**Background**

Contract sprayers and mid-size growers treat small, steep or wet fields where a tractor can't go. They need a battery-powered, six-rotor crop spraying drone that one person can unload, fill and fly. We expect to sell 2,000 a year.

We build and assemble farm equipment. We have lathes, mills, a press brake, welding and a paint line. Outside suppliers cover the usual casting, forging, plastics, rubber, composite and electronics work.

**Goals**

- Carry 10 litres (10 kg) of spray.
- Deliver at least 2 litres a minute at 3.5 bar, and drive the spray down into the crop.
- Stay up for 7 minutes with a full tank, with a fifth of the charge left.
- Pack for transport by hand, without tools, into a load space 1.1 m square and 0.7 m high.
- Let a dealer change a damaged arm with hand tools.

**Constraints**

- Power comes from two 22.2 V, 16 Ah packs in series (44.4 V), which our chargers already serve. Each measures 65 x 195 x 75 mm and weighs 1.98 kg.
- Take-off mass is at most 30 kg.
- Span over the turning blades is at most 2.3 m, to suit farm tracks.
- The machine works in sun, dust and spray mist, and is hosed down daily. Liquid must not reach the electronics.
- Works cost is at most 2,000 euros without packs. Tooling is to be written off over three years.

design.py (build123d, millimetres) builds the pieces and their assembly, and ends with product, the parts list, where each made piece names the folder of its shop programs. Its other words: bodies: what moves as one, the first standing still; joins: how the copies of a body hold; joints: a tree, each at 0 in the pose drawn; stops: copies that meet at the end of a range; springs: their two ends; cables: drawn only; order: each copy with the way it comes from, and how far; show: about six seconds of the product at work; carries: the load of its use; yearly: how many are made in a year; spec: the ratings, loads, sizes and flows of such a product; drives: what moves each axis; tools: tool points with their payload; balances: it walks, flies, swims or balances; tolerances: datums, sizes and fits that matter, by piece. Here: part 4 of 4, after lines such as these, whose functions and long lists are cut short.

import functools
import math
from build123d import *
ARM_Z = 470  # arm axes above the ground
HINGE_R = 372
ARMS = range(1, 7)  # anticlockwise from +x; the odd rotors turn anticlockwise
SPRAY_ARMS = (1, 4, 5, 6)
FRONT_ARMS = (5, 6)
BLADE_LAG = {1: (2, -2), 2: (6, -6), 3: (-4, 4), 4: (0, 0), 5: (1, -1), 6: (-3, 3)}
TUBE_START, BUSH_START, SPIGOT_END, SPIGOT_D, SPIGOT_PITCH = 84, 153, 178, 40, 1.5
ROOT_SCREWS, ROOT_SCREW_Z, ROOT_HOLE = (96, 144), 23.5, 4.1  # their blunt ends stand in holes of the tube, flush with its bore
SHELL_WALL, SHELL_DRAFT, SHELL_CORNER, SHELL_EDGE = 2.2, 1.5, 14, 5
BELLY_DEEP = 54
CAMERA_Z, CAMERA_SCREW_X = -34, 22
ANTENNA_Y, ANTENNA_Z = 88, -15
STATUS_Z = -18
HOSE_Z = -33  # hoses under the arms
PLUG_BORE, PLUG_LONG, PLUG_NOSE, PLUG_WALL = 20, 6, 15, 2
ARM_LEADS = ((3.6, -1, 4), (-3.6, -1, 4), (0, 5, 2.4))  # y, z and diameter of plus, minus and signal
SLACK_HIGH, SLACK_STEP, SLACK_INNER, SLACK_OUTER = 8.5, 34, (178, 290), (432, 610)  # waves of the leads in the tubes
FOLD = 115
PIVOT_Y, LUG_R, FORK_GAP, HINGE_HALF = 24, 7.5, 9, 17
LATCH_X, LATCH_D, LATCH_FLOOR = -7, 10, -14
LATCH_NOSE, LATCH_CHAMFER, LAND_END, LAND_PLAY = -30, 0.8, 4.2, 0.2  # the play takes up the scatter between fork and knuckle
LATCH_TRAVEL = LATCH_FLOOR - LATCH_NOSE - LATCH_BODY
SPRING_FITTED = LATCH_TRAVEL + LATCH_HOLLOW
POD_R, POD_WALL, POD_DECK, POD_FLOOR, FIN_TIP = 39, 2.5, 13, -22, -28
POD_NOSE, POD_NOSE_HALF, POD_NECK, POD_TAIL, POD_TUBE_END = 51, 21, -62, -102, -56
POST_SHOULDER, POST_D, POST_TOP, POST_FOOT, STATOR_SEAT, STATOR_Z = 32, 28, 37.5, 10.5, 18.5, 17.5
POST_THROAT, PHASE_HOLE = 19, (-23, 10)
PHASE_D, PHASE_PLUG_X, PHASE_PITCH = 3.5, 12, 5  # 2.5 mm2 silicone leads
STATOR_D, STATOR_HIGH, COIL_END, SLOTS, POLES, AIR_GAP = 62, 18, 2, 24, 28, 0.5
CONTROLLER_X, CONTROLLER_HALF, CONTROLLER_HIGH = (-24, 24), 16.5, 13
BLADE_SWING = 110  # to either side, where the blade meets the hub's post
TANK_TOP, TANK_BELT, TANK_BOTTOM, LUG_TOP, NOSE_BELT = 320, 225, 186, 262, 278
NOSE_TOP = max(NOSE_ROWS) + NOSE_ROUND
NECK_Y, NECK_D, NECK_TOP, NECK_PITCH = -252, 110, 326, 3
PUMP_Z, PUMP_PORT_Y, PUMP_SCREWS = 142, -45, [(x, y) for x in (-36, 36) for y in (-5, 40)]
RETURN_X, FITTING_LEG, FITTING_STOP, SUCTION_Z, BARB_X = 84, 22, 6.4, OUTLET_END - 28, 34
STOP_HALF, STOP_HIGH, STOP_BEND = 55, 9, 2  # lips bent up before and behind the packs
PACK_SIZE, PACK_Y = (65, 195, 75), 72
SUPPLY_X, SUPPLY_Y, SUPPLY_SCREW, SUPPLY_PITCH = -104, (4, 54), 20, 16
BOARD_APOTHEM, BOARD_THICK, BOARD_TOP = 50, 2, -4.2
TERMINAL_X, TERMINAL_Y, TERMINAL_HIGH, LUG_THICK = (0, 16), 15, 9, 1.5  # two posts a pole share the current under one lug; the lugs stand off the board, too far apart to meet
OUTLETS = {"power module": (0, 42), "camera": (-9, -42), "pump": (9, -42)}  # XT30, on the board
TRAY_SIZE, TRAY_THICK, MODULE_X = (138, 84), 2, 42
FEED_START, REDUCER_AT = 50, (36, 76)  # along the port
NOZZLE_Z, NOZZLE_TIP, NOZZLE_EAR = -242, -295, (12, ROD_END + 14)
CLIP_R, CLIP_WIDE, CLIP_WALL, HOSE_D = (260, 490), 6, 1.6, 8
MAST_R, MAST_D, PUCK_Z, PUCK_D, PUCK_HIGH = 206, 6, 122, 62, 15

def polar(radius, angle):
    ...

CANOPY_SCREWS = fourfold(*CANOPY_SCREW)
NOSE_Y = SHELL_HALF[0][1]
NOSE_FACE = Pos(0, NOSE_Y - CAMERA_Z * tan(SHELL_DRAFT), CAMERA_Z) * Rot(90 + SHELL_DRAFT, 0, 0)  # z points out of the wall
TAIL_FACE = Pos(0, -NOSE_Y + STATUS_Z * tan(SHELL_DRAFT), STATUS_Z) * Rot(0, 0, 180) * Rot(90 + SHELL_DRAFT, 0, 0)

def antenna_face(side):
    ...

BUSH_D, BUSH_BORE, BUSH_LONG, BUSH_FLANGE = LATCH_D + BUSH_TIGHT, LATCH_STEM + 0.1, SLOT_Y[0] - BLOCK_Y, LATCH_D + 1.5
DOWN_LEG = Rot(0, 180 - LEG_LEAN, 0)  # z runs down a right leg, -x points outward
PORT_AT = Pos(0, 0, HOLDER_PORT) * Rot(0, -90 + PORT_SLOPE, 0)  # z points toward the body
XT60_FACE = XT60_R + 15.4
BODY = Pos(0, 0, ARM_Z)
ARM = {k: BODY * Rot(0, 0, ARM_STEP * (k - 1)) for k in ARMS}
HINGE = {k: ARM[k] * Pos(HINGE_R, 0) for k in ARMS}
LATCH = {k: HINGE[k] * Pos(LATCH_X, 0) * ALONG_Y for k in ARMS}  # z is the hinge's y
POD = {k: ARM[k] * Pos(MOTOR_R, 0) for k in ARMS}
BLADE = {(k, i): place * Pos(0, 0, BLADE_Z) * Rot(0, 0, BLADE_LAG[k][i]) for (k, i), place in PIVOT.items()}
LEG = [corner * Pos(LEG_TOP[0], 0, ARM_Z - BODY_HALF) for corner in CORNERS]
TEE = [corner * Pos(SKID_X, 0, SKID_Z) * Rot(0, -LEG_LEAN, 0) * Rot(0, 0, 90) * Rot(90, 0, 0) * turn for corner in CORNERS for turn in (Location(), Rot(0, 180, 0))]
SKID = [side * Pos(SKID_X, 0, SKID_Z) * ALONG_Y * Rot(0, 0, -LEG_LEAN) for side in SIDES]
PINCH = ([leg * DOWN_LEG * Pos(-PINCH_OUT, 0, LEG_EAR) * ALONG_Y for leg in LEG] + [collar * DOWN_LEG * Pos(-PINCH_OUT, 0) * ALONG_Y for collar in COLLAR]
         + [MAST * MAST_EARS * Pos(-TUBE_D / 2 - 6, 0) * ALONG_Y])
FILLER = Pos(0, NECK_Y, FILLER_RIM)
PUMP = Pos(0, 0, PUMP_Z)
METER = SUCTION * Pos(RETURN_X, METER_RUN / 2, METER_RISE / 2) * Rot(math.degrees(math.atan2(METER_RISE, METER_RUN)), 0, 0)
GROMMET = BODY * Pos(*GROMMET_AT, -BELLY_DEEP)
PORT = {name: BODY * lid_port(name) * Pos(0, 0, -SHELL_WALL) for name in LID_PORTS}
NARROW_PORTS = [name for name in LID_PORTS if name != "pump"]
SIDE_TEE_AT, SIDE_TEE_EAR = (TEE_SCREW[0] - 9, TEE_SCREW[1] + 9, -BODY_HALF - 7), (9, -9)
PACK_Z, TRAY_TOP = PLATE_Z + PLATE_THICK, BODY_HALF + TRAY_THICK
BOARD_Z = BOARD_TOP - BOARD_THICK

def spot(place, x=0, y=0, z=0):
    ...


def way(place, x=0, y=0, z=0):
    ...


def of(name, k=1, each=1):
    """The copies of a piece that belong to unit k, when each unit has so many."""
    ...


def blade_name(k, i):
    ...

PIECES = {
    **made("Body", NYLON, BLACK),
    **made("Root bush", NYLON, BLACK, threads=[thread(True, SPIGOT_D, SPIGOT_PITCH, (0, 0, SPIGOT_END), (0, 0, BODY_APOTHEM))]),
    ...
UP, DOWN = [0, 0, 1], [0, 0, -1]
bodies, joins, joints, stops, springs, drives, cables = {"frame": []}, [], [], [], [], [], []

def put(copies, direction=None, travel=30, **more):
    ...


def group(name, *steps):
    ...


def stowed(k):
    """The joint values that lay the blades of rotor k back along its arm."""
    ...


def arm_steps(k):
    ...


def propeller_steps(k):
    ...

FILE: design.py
for k in ARMS:
    arm, rotor, following = f"arm {k}", f"rotor {k}", k % len(ARMS) + 1
    bodies[arm] = ([f"{name}-{k}" for name in ("Hinge knuckle", "Outer tube", "Motor mount", "Controller housing", "Lamp lens", "Motor controller", "Phase plug", "Stator")]
                   + of("Hinge clamp screw", k, 4)[2:] + of("Tube lock screw", k, 2)[1:] + of("Pod clamp screw", k, 4) + of("Pod screw", k, 2) + of("Bearing outer ring", k, 2))
    bodies[f"pin {k}"] = [f"Release pin-{k}"]
    bodies[rotor] = ([f"{name}-{k}" for name in ("Bell", "Magnet ring", "Motor shaft", "Shaft clip", "Blade hub", "Hub strap")]
                     + of("Shaft shim", k, 2) + of("Bearing inner ring", k, 2) + of("Hub screw", k, 4) + of("Blade washer", k, 4) + of("Blade wave washer", k, 2) + of("Blade pin", k, 2) + of("Strap screw", k, 2))
    # The plugs are held by their sprung contacts, not by a press fit
    # A bearing's inner ring is a line-to-line push fit on the shaft, held by its balls, which are not drawn; the shims are chosen to take up the play
    joins += [[f"Root bush-{k}", "Body-1", "glue"], [f"Arm plug-{k}", f"Inner arm-{k}", "press"], [f"Hinge fork-{k}", f"Inner arm-{k}", "clamp"], [f"Pin bush-{k}", f"Hinge fork-{k}", "press"],
              [f"Hinge knuckle-{k}", f"Outer tube-{k}", "clamp"], [f"Motor mount-{k}", f"Outer tube-{k}", "clamp"], [f"Controller housing-{k}", f"Outer tube-{k}", "clamp"],
              [f"Motor controller-{k}", f"Controller housing-{k}", "glue"], [f"Lamp lens-{k}", f"Controller housing-{k}", "glue"], [f"Stator-{k}", f"Motor mount-{k}", "glue"],
              [f"Magnet ring-{k}", f"Bell-{k}", "glue"], [f"Motor shaft-{k}", f"Bell-{k}", "press"], [f"Shaft clip-{k}", f"Motor shaft-{k}", "snap"],
              [f"Arm socket-{k}", "Distribution board-1", "solder"], [f"Arm lead plug-{k}", f"Arm socket-{k}", "press"], [f"Phase plug-{k}", f"Motor controller-{k}", "press"],
              [f"Root collet-{k}", f"Inner arm-{k}", "clamp"], *[[name, "Body-1", "press"] for name in of("Root insert", k, 4)], *[[name, f"Blade hub-{k}", "press"] for name in of("Blade pin", k, 2)],
              *[[name, f"Motor mount-{k}", "press"] for name in of("Bearing outer ring", k, 2)], *[[name, f"Motor shaft-{k}", "press"] for name in of("Bearing inner ring", k, 2)]]
    # The pin locks the arm when it is open; folded, the drag of the disc spring holds it
    joints += [{"name": f"pin {k}", "type": "slide", "on": "frame", "moves": f"pin {k}", "at": spot(LATCH[k], z=LATCH_NOSE), "axis": way(LATCH[k], z=1), "range": [0, LATCH_TRAVEL]},
               {"name": f"fold {k}", "type": "hinge", "on": "frame", "moves": arm, "at": spot(HINGE[k], 0, PIVOT_Y), "axis": UP, "range": [0, FOLD],
                "holds_by": [f"Release pin-{k}", f"Hinge knuckle-{k}"],
                "after": {f"pin {k}": LATCH_TRAVEL, **stowed(k), **stowed(following), **stowed(following % len(ARMS) + 1), f"pin {following}": LATCH_TRAVEL, f"fold {following}": FOLD - 15}},
               {"name": rotor, "type": "hinge", "on": arm, "moves": rotor, "at": spot(POD[k], z=STATOR_Z), "axis": UP}]
    stops += [{"joint": f"pin {k}", "at": 0, "between": [f"Release pin-{k}", f"Pin bush-{k}"]}, {"joint": f"pin {k}", "at": LATCH_TRAVEL, "between": [f"Release pin-{k}", f"Hinge fork-{k}"]},
              *[{"joint": f"fold {k}", "at": at, "between": [f"Hinge knuckle-{k}", f"Hinge fork-{k}"]} for at in (0, FOLD)]]
    springs += [{"copy": f"Pin spring-{k}", "from": ["frame", spot(LATCH[k], z=LATCH_FLOOR)], "to": [f"pin {k}", spot(LATCH[k], z=LATCH_FLOOR - SPRING_FITTED)]}]
    # 150 rpm/V is 0.064 N m an ampere: 1.59 N m at the rated 25 A. Hovering with a full tank takes 1.43 N m at 3,700 rpm; the peak, at 47 A, lifts 97 N
    drives += [{"joint": rotor, "by": [f"Stator-{k}", f"Magnet ring-{k}"], "rated": 1.59, "peak": 3, "speed": 36000}]
    for i, letter in enumerate("ab"):
        name, swing = f"blade {k}{letter}", (-BLADE_SWING, BLADE_SWING)
        bodies[name] = [blade_name(k, i)]
        joints += [{"name": name, "type": "hinge", "on": rotor, "moves": name, "at": spot(BLADE[k, i]), "axis": UP, "range": [end - BLADE_LAG[k][i] for end in swing],
                    "holds_by": [of("Blade washer", k, 4)[2 * i], blade_name(k, i)]}]
        stops += [{"joint": name, "at": end - BLADE_LAG[k][i], "between": [blade_name(k, i), f"Blade hub-{k}"]} for end in swing]

for n, k in enumerate(SPRAY_ARMS, 1):
    bodies[f"arm {k}"] += [f"{name}-{n}" for name in ("Rod holder", "Drop rod", "Feed tube", "Reducer", "Nozzle body", "Nozzle cap", "Nozzle screw")] + of("Holder screw", n, 2) + [f"Hose clip-{2 * n}"]
    # Reducer and nozzle grip the feed tube with their collets, not by a press fit
    joins += [[f"Hose clip-{2 * n - 1}", f"Inner arm-{k}", "clamp"], [f"Hose clip-{2 * n}", f"Outer tube-{k}", "clamp"], [f"Drop rod-{n}", f"Rod holder-{n}", "glue"],
              [f"Nozzle body-{n}", f"Drop rod-{n}", "clamp"], [f"Nozzle body-{n}", f"Feed tube-{n}", "press"], [f"Reducer-{n}", f"Feed tube-{n}", "press"]]

for n in range(1, 5):
    skid_name = f"Skid-{(n + 1) // 2}"
    joins += [[f"Leg socket-{n}", f"Leg-{n}", "clamp"], [f"Tank clamp-{n}", f"Leg-{n}", "clamp"], [f"Skid sleeve-{n}", skid_name, "press"], [f"Skid plug-{n}", skid_name, "press"],
              *[[half, f"Leg-{n}", "clamp"] for half in of("Tee half", n, 2)],
              *[[f"{name} insert-{n}", "Tank-1", "press"] for name in ("Pump", "Plate")]]  # melted in after moulding; their knurl is not drawn

for n in (1, 2):
    # The hoses sit on barbs, the plugs in sprung contacts, and the straps close by hook and loop
    joins += [[f"Middle sleeve-{n}", f"Skid-{n}", "press"], [f"Pump hose-{n}", "Pump-1", "press"], [f"Hose clamp-{n}", f"Pump hose-{n}", "clamp"], [f"Pack plug-{n}", f"Supply socket-{n}", "press"],
              *[[name, "Distribution board-1", "solder"] for name in of("Terminal post", n, 2)],
              *[[f"Battery strap-{n}", held, "tie"] for held in ("Battery pack-1", "Battery pack-2", "Battery plate-1")]]

# The avionics stick on foam pads that are not drawn, and the push-in fittings hold by collet and O-ring, not by a press fit
joins += [*[[name, "Canopy-1", "press"] for name in of("Canopy insert", 1, 4)],  # melted in, like the root inserts; their knurl, wider than the hole, is not drawn
          ["Canopy gasket-1", "Body-1", "glue"], ["Lid gasket-1", "Body-1", "glue"], *[[name, "Service lid-1", "snap"] for name in ["Grommet-2", *of("Lead grommet", 1, len(NARROW_PORTS))]],
          *[[f"{name}-1", "Tray-1", "glue"] for name in ("Flight controller", "Power module", "Receiver")],
          ["Status light-1", "Belly shell-1", "glue"], ["Grommet-1", "Belly shell-1", "snap"], ["Mast clamp-1", "Inner arm-1", "clamp"], ["Mast-1", "Mast clamp-1", "glue"], ["Satellite puck-1", "Mast-1", "glue"],
          ["Filler neck-1", "Tank-1", "weld"], ["Outlet neck-1", "Tank-1", "weld"],  # spin-welded
          ["Vent plug-1", "Filler cap-1", "snap"], ["Filler seal-1", "Filler cap-1", "press"], ["Outlet seal-1", "Outlet cap-1", "press"], ["Elbow-1", "Outlet cap-1", "press"],
          ["Suction hose-1", "Elbow-1", "press"], ["Suction hose-1", "Elbow-2", "press"], ["Flow meter-1", "Elbow-2", "press"], ["Flow meter-1", "Elbow-3", "press"],
          ["Pump hose-1", "Elbow-3", "press"], ["Pump hose-2", "Main tee-1", "press"]]
bodies["pump rotor"] = ["Pump rotor-1"]
bodies["filler cap"] = ["Filler cap-1", "Vent plug-1", "Filler seal-1"]
joints += [{"name": "pump", "type": "hinge", "on": "frame", "moves": "pump rotor", "at": spot(PUMP), "axis": [0, 1, 0]},
           {"name": "filler cap", "type": "screw", "on": "frame", "moves": "filler cap", "at": spot(FILLER), "axis": UP, "pitch": NECK_PITCH, "range": [0, 2160], "comes_out": True}]
drives += [{"joint": "pump", "by": ["Pump-1", "Pump rotor-1"], "rated": 0.15, "peak": 0.4, "speed": 21600}]

order = [put("Body-1"), *[put(f"Root bush-{k}", way(ARM[k], 1), 20) for k in ARMS],
         *[put([name for k in ARMS for name in of("Root insert", k, 4)[i:i + 2]], direction, 12) for i, direction in ((0, UP), (2, DOWN))],
         group("board", put("Distribution board-1"), put(of("Arm socket", 1, 6), UP, 12), *[put(of(name, 1, each), DOWN, 15) for name, each in (("Terminal post", 4), ("Battery lug", 2), ("Terminal washer", 4), ("Terminal screw", 4))]),
         put("@board", DOWN, 40), put(of("Board screw", 1, 4), DOWN, 30)]
for k in ARMS:
    order += [group(f"arm {k}", *arm_steps(k)), put(f"@arm {k}", way(ARM[k], 1), 120), put(of("Root screw", k, 4)[:2], UP, 20), put(of("Root screw", k, 4)[2:], DOWN, 20),
              put(f"Arm lead plug-{k}", path=[[8 * v for v in way(ARM[k], 1)], [0, 0, 35]])]
order += [put("Tray-1", UP, 12), put(of("Tray screw", 1, 4), UP, 15), put(["Flight controller-1", "Power module-1", "Receiver-1"], UP, 25),
          group("lid", put("Service lid-1"), put("Grommet-2", way(PORT["pump"], z=1), 25), *[put(f"Lead grommet-{n}", way(PORT[name], z=1), 25) for n, name in enumerate(NARROW_PORTS, 1)]),
          put("Lid gasket-1", DOWN, 12), put("@lid", DOWN, 15), put(of("Lid screw", 1, 6), DOWN, 35),
          group("belly", put("Belly shell-1"), put(["Camera-1", *of("Camera lamp", 1, 2)], way(NOSE_FACE, z=1), 15), put(of("Camera screw", 1, 2), way(NOSE_FACE, z=-1), 14),
                put("Status light-1", way(TAIL_FACE, z=1), 12), put("Grommet-1", DOWN, 12),
                *[put(f"{name}-{n}", way(antenna_face(side), z=sign), 15) for n, side in enumerate((1, -1), 1) for name, sign in (("Antenna", 1), ("Antenna nut", -1))]),
          put("@belly", DOWN, 70), put(of("Belly screw", 1, 4), DOWN, 50),
          put(of("Leg socket", 1, 4), DOWN, 45), put(of("Leg socket screw", 1, 16), DOWN, 55), put(of("Side tee", 1, 2), DOWN, 40), put(of("Side tee screw", 1, 2), DOWN, 40)]
down_legs = [way(place * DOWN_LEG, z=1) for place in LEG]
order += [group("tank", put("Tank-1"), put("Filler neck-1", UP, 12), put("Outlet neck-1", DOWN, 12), put(of("Tank insert", 1, 4) + of("Plate insert", 1, 4), UP, 15), put(of("Pump insert", 1, 4), DOWN, 15),
                put("Battery plate-1", UP, 12), put(of("Plate screw", 1, 4), UP, 15), put(of("Supply socket", 1, 2), UP, 12), put(of("Supply socket screw", 1, 4), UP, 30),
                group("outlet", put("Outlet cap-1"), put("Strainer-1", UP, 20), put("Outlet seal-1", UP, 35)), put("@outlet", DOWN, 40), put("Elbow-1", DOWN, 22),
                put(["Pump-1", "Pump rotor-1"], DOWN, 20), put(of("Pump washer", 1, 4), DOWN, 75), put(of("Pump screw", 1, 4), DOWN, 75),
                put("Pump hose-2", [-1, 0, 0], 20), put("Hose clamp-2", [-1, 0, 0], 50), put("Main tee-1", [-1, 0, 0], 22),
                group("suction line", put("Flow meter-1"), put("Elbow-2", way(METER, y=-1), 22), put("Elbow-3", way(METER, y=1), 22), put(["Suction hose-1", "Pump hose-1"], [-1, 0, 0], 22),
                      put("Hose clamp-1", [-1, 0, 0], 15)),
                put("@suction line", [1, 0, 0], 25),
                group("filler", put("Filler cap-1"), put("Filler seal-1", DOWN, 25), put("Vent plug-1", UP, 12)), put("@filler", UP, 28),
                put(of("Tank clamp", 1, 4), UP, 15), put(of("Tank screw", 1, 4), UP, 25), put("Leg-1", down_legs[0], 200)),
          put("@tank", down_legs[0], 45), *[put(f"Leg-{n}", down_legs[n - 1], 200) for n in (2, 3, 4)],
          *[put(f"Pinch {name}-{n}", way(PINCH[n - 1], z=sign), travel) for n in range(1, 9) for name, sign, travel in (("nut", 1, 12), ("screw", -1, 22))]]
for n, skid_place in enumerate(SKID, 1):
    ends, halves = (way(skid_place, z=-1), way(skid_place, z=1)), of("Tee half", n, 4)
    facing = [way(TEE[4 * n - 4 + i], z=1) for i in (0, 1)]
    order += [put(halves[1::2], facing[1], 20), group(f"skid {n}", put(f"Skid-{n}"), put(f"Middle sleeve-{n}", ends[0], 340),
                                                     *[put(f"{name}-{2 * n - 1 + i}", ends[i], travel) for name, travel in (("Skid sleeve", 135), ("Skid plug", 15)) for i in (0, 1)]),
              put(f"@skid {n}", facing[0], 35), put(halves[::2], facing[0], 20),
              *[put(of(name, n, 4)[i::2], facing[i], travel) for name, travel in (("Tee nut", 12), ("Tee screw", 22)) for i in (0, 1)],
              put(of("Skid nut", n, 2), facing[1], 12), put(of("Skid screw", n, 2), facing[0], 35)]
# The canopy goes on when every lead is plugged in, and comes off again without touching anything else
order += [put("Mast-1", UP, 28), put("Satellite puck-1", UP, 18), put("Canopy gasket-1", UP, 40),
          group("canopy", put("Canopy-1"), put(of("Canopy insert", 1, 4), DOWN, 35)), put("@canopy", path=[[0, 0, 50], [-30, 0, 0], [0, 0, 100]]),
          *[put(f"Canopy screw-{n}", path=[[0, 0, -62], [math.copysign(80, x), 0, 0]]) for n, (x, _) in enumerate(CANOPY_SCREWS, 1)],
          *[step for k in ARMS for step in propeller_steps(k)],
          *[put(name, path=[[0, 0, STOP_HIGH + 1], [0, 220, 0]]) for name in of("Battery pack", 1, 2)], *[put(name, in_place="tied") for name in of("Battery strap", 1, 2)], put(of("Pack plug", 1, 2), UP, 14)]


# Supply rails
#   44.4 V (50.4 full), 87 A hovering with a full tank, 270 A for seconds: two 6S packs in series, through two AS150U plugs and 10 mm2 leads to the board's M6 terminal posts, two a pole.
#     Pulling a pack plug cuts all drives. The remote's stop switch stops the rotors through the gate on the flight controller's motor outputs. Each pack has its own protection; the link between them still lacks its fuse.
#     Each rotor, 14 A hovering and 45 A at most: XT60 socket, two 4 mm2 leads through the arm, its 80 A controller, a plug and three 2.5 mm2 phase leads to the stator
#     (22 A hovering, 47 A at most). No brake, no encoder. A braided sleeve covers each arm's leads through the fold joint.
#     Pump 1.5 A, power module 0.4 A, camera 0.2 A: each from its own fused XT30 outlet.
#   5 V, 3 A: from the power module to the flight controller, which feeds receiver, satellite puck, status light and flow meter.
#   Signals: a three-core lead from the flight controller to each motor controller and to the pump; video from the camera to the receiver;
#     control, and a stop line of its own, from the receiver to the flight controller.
RED, LEAD, HOSE = "#b81f1f rubber", "black rubber", "clear"


def cable(d, finish, *legs):
    """Each leg is a body, a place on it, and points (x, y, z) with or without a direction."""
    points = [(body, spot(place, *p[:3]), way(place, *p[3]) if len(p) > 3 else None) for body, place, *row in legs for p in row]
    def direction(i):
        ends = [Vector(points[j][1]) for j in (max(i - 1, 0), i, min(i + 1, len(points) - 1))]
        chords = [(b - a).normalized() for a, b in zip(ends, ends[1:]) if (b - a).length]
        return [round(v, 4) for v in sum(chords, Vector()).normalized()]
    cables.append({"d": d, "finish": finish, "through": [[body, at, given or direction(i)] for i, (body, at, given) in enumerate(points)]})


X, Y, Z, BACK_X, BACK_Y, BACK_Z = (1, 0, 0), (0, 1, 0), (0, 0, 1), (-1, 0, 0), (0, -1, 0), (0, 0, -1)
GROUND = Location()
MODULE_Z = TRAY_TOP + 7.5
CONTROLLER_Z = POD_FLOOR + POD_WALL + CONTROLLER_HIGH


def along_arm(k, y, z):
    """A lead's way from the body's well through both tubes and the hinge to the motor controller. Its waves give the length that folding takes."""
    inner, outer = ([(x, y, SLACK_HIGH * (-1) ** i, X) for i, x in enumerate(range(*span, SLACK_STEP))] for span in (SLACK_INNER, SLACK_OUTER))
    return (("frame", ARM[k], (TUBE_START - PLUG_NOSE, y, z, X), (TUBE_START, y, z, X), (ROOT_SCREWS[1], y, z, X), *inner, (HINGE_R - 50, y, z, X)), (f"arm {k}", ARM[k], (HINGE_R + 26, y, z, X), *outer),
            (f"arm {k}", POD[k], (POD_TUBE_END, y, min(z, 2), X), (CONTROLLER_X[0], y, CONTROLLER_Z - 3, X)))


def through(name, x=0, y=0, inward=True):
    """A lead's way through a grommet of the service lid; x is down and y along the wall."""
    ends = [(x, y, SHELL_WALL + 3), (x, y, -3)]
    return ("frame", PORT[name], *[(*end, BACK_Z if inward else Z) for end in (ends if inward else ends[::-1])])


for k in ARMS:
    for (y, z, d), finish in zip(ARM_LEADS, (RED, LEAD)):
        cable(d, finish, ("frame", ARM[k], (XT60_FACE + 10, y, z, X)), *along_arm(k, y, z))
    cable(12, "black fabric", ("frame", ARM[k], (HINGE_R - 50, 0, 0.5, X)), (f"arm {k}", ARM[k], (HINGE_R + 26, 0, 0.5, X)))
    x, end = {1: (9, 1), 2: (3, 1), 3: (-3, 1), 4: (-9, 1), 5: (-3, -1), 6: (3, -1)}[k]
    under_tray = [(x + math.copysign(14, x), end * 22, 14)] if k in (1, 4) else []
    y, z, d = ARM_LEADS[2]
    cable(d, LEAD, ("frame", BODY, (x, end * 34.5, MODULE_Z, (0, end, 0)), (x, end * 46, MODULE_Z, (0, end, 0)), (x, end * 55, MODULE_Z - 9, BACK_Z),
                    *([(x, end * 46, 13, (0, -end, 0))] + under_tray if under_tray else [(x * 4, end * 48, 12)])),
          ("frame", ARM[k], *([(48, 0, 11)] if under_tray else []), (TUBE_START - PLUG_NOSE - 5, y, z + 1.3)), *along_arm(k, y, z))
    # The phase leads loop round inside the pod, long enough to be plugged in while its halves are 40 mm apart
    for n, finish in enumerate((RED, "#d9b310 rubber", "#2545a8 rubber")):
        (dx, dy), pin = polar(2.1, 60 + 120 * (n + 2) * 2), PHASE_PLUG_X + (n - 1) * PHASE_PITCH
        start, level, rear = PHASE_HOLE[0] + dx, CONTROLLER_Z + 4.2, PHASE_HOLE[0] + 3.6 * (1 - n)
        cable(PHASE_D, finish, (f"arm {k}", POD[k], (start, dy, STATOR_Z - COIL_END, BACK_Z), (start, dy, POD_DECK - POD_WALL, BACK_Z), (rear, 13, level + 1, Y),
                                ((rear + pin) / 2, 11 + (pin - rear) / 2, level, X), (pin, 11, level, BACK_Y)))

# the packs in series
PLUG_TOP, SOCKET_LEAD_Z, LUG_Z, PIN_Y = PACK_Z + 38, PACK_Z + 7, ARM_Z + BOARD_Z - TERMINAL_HIGH - 4.5, SUPPLY_PITCH / 2
for n, y in enumerate(SUPPLY_Y):
    side = 1 - 2 * n
    cable(6, (RED, LEAD)[n], ("frame", GROUND, (-23, -side * TERMINAL_Y, LUG_Z, BACK_X)), through(("plus", "minus")[n], inward=False),
          ("frame", GROUND, (-102, 3 - side * 10, ARM_Z - 49), (-128, y - side * 4, ARM_Z - 82), (-134, y - side * PIN_Y, PACK_Z + 30, BACK_Z), (SUPPLY_X - 7, y - side * PIN_Y, SOCKET_LEAD_Z, X)))
    for dy, finish in ((-PIN_Y, RED), (PIN_Y, LEAD)):
        to_near_pack = [(SUPPLY_X + 22, y + dy, PLUG_TOP + 22, X), (1 - PACK_SIZE[0], y + dy, PLUG_TOP + 22, X)]
        to_far_pack = [(SUPPLY_X, y + dy, PLUG_TOP + 16, Z), (SUPPLY_X + 27, y + dy, PACK_Z + 81, X), (10, y + dy, PACK_Z + 81, X), (40, y + dy, PACK_Z + PACK_SIZE[2], (1, 0, -0.5))]
        cable(6, finish, ("frame", GROUND, (SUPPLY_X, y + dy, PLUG_TOP, Z), *(to_near_pack, to_far_pack)[n]))
cable(6, LEAD, ("frame", GROUND, (SUPPLY_X - 7, SUPPLY_Y[0] + PIN_Y, SOCKET_LEAD_Z, BACK_X), (SUPPLY_X - 29, SUPPLY_Y[0] + PIN_Y - 3, SOCKET_LEAD_Z, BACK_X),
                (SUPPLY_X - 49, sum(SUPPLY_Y) / 2, SOCKET_LEAD_Z, Y), (SUPPLY_X - 29, SUPPLY_Y[1] - PIN_Y + 3, SOCKET_LEAD_Z, X), (SUPPLY_X - 7, SUPPLY_Y[1] - PIN_Y, SOCKET_LEAD_Z, X)))

# avionics
for dx, finish in ((-2.5, RED), (2.5, LEAD)):
    cable(2, finish, ("frame", BODY, (dx, OUTLETS["power module"][1], BOARD_TOP, Z), (-12 + dx, 49, 14), (-26 + dx, 54, MODULE_Z - 5), (-MODULE_X + dx, 40, MODULE_Z, BACK_Y), (-MODULE_X + dx, 25.5, MODULE_Z, BACK_Y)))
for side, d in ((-1, 3), (1, 2.4)):
    cable(d, LEAD, ("frame", BODY, (side * (MODULE_X - 4), -24.8, MODULE_Z, BACK_Y), (side * (MODULE_X - 4), -39, MODULE_Z, BACK_Y), (side * 26, -51, MODULE_Z, (-side, 0, 0)), (side * 14, -39, MODULE_Z, Y), (side * 14, -34.5, MODULE_Z, Y)))
cable(3.5, LEAD, ("frame", BODY, (0, NOSE_Y + 1, CAMERA_Z, Y), (0, -150, CAMERA_Z, Y)), through("camera", y=-1.2), ("frame", BODY, (*OUTLETS["camera"], BOARD_Z, Z)))
cable(2.4, LEAD, ("frame", BODY, (3, NOSE_Y + 1, CAMERA_Z + 1.5, Y), (3, -150, CAMERA_Z + 1.5, Y)), through("camera", y=1.75),
      ("frame", BODY, (4, -55, -30), (21, -59, -8, Z), (26, -56, MODULE_Z - 12, Z), (MODULE_X + 4, -36, MODULE_Z, Y), (MODULE_X + 4, -24.5, MODULE_Z, Y)))
cable(2.4, LEAD, ("frame", BODY, (0, -NOSE_Y - 0.5, STATUS_Z, BACK_Y), (0, 182, STATUS_Z, BACK_Y), (0, 160, -30, BACK_Y)), through("tail", x=-1),
      ("frame", BODY, (8, 57, -27), (16, 61, -8, Z), (16, 58, MODULE_Z - 10, Z), (16, 46, MODULE_Z, BACK_Y), (16, 34.5, MODULE_Z, BACK_Y)))
for side in (1, -1):
    cable(1.2, LEAD, ("frame", BODY * antenna_face(side), (0, 0, -7, BACK_Z)), ("frame", BODY, (side * 145, ANTENNA_Y + 4, -21), (side * 130, 108, -27), (side * 90, 114, -31), (side * 20, 96, -37)),
          through("tail", 1.2, -side), ("frame", BODY, (12 + side, 56, -30), (20 + side, 60, -8, Z), (24 + side, 58, 18), (MODULE_X + side * 6, 42, MODULE_Z, BACK_Y), (MODULE_X + side * 6, 24.5, MODULE_Z, BACK_Y)))
cable(3.5, LEAD, ("frame", BODY, (MAST_R - 6, -25, PUCK_Z + 2, (-0.2, -1, -0.8)), (MAST_R - 12, -48, 72), (MAST_R - 12, -30, 12), (MAST_R - 18, -27, -22), (168, -26, -40), (130, -32, -46), (92, -47, -44)),
      through("puck"), ("frame", BODY, (30, -34, -38), (-4, -50, -28), (-18, -60, 0, Z), (-14, -59, MODULE_Z - 14, Z), (-9, -44, MODULE_Z, Y), (-9, -34.5, MODULE_Z, Y)))

# pump supply, and the leads of pump driver and flow meter: out through the grommet and down over the tank's right shoulder
cable(4.5, LEAD, ("frame", BODY, (*OUTLETS["pump"], BOARD_Z, BACK_Z)), through("pump", y=-1.6, inward=False), ("frame", GROMMET, (-10, 24, 20), (-1.6, 0, 1, BACK_Z)),
      ("frame", GROUND, (58, -134, 380), (95, -139, 359), (162, -130, 314), (200, -94, 228), (186, -50, 160), (140, 50, 135), (55, 104, PUMP_Z, BACK_X), (10, 65, PUMP_Z, BACK_Y)))
for d, x, y, end in ((2.4, 13, 1.3, [(178, -56, 152), (135, 50, 126), (48, 112, PUMP_Z - 10, BACK_X), (0, 65, PUMP_Z - 10, BACK_Y)]),
                     (2, 9, -1.3, [(165, -98, PUMP_Z), (*spot(METER, 19), BACK_X)])):
    cable(d, LEAD, ("frame", BODY, (x, -34.5, MODULE_Z + 1, BACK_Y), (x + 1, -48, MODULE_Z, BACK_Y), (x + 4, -59, MODULE_Z - 12, BACK_Z), (x + 2, -57, -22, BACK_Z)), through("pump", y, 2, inward=False),
          ("frame", GROMMET, (-4 - y, 24, 19), (2, y, 1, BACK_Z)), ("frame", GROUND, (62, -131 + 2 * y, 384), (100, -145 + 2 * y, 350), (152, -143 + 2 * y, 298), (196, -108 + 2 * y, 226), *end))

# spray hoses: main tee to the side tees, and from these along the four arms
TEE_X, TEE_Y, TEE_Z = SIDE_TEE_AT
for side, start in ((1, [(-RETURN_X, PUMP_PORT_Y - FITTING_STOP, PUMP_Z, BACK_Y), (-RETURN_X, PUMP_PORT_Y - 30, PUMP_Z, BACK_Y), (-52, -108, 122), (10, -100, 102), (100, -76, 98), (180, -30, 150)]),
                    (-1, [(-RETURN_X, PUMP_PORT_Y + FITTING_STOP, PUMP_Z, Y), (-RETURN_X, PUMP_PORT_Y + 26, PUMP_Z, Y), (-120, 22, 145, BACK_X), (-180, 16, 180)])):
    cable(HOSE_D, HOSE, ("frame", GROUND, *start, (side * 196, 8, 250), (side * 176, 8, 330), (side * 140, 26, 384)),
          ("frame", BODY, (side * 116, 38, -50), (side * TEE_X, TEE_Y + FITTING_LEG, TEE_Z, BACK_Y), (side * TEE_X, TEE_Y + FITTING_STOP, TEE_Z, BACK_Y)))
# the front pair pass under the belly shell
for k in SPRAY_ARMS:
    side = 1 if k in (1, 6) else -1
    if k in FRONT_ARMS:
        start = [("frame", BODY, (side * TEE_X, TEE_Y - FITTING_STOP, TEE_Z, BACK_Y), (side * TEE_X, TEE_Y - FITTING_LEG + 2, TEE_Z, BACK_Y), (side * 106, -60, -40), (side * 99, -90, -58), (side * 88, -125, -61)),
                 ("frame", ARM[k], (SPIGOT_END + 6, 0, -BELLY_DEEP - 5))]
    else:
        start = [("frame", BODY, (side * (TEE_X + FITTING_STOP), TEE_Y, TEE_Z, (side, 0, 0)), (side * (TEE_X + FITTING_LEG), TEE_Y, TEE_Z, (side, 0, 0)), (side * 176, TEE_Y + 3, -36))]
    cable(HOSE_D, HOSE, *start, ("frame", ARM[k], (CLIP_R[0], 0, HOSE_Z, X)), (f"arm {k}", ARM[k], (CLIP_R[1], 0, HOSE_Z, X)),
          (f"arm {k}", POD[k] * PORT_AT, (0, 0, REDUCER_AT[1] + 6, BACK_Z), (0, 0, sum(REDUCER_AT) / 2 + 6, BACK_Z)))

SPIN = {f"rotor {k}": 1 if k % 2 else -1 for k in ARMS}
STOWED = {name: value for k in ARMS for name, value in stowed(k).items()}

product = {
    "name": "Six-rotor crop spraying drone, 10 litres",
    "yearly": 2000,
    "pieces": PIECES,
    "bodies": bodies,
    "joins": joins,
    "joints": joints,
    "stops": stops,
    "springs": springs,
    "drives": drives,
    "cables": cables,
    "order": order,
    "tolerances": {"Pin bush": {"features": [{"at": [BUSH_D / 2, 0, BUSH_LONG / 2], "size": "h6"}]}},
    "balances": True,
    "tools": [{"on": "Tank-1", "at": [0, -30, TANK_BELT + 25], "payload_kg": 10}],  # the payload is the liquid, and the work is done at the four nozzles
    "carries": [{"on": ["Tank-1"], "newtons": 100}],
    "show": [{"light": True, "seconds": 0.3},
             {"move": {**{name: 1440 * turn for name, turn in SPIN.items()}, "pump": 2160}, "seconds": 3, "steady": True},
             {"move": {name: 1440 * SPIN[name] + value for name, value in STOWED.items() if name in SPIN}, "seconds": 0.5},
             {"move": {**{name: value for name, value in STOWED.items() if name not in SPIN}, **{f"pin {k}": LATCH_TRAVEL for k in ARMS}}, "seconds": 0.8},
             {"move": {f"fold {k}": FOLD for k in ARMS}, "seconds": 1.6}],
    "spec": {"grams": 15600,
             "volts": 44.4,
             "flows": [{"of": "water", "bar": 0.1, "in": [0, NECK_Y, NOSE_TOP - 20], "out": spot(PUMP, -RETURN_X, PUMP_PORT_Y - FITTING_STOP), "bore": 4},
                       *[{"of": "water", "bar": 3.5, "in": spot(POD[k] * PORT_AT, z=REDUCER_AT[1] - 4), "out": spot(POD[k], z=NOZZLE_TIP + 2), "bore": 1.2} for k in SPRAY_ARMS]]},
}
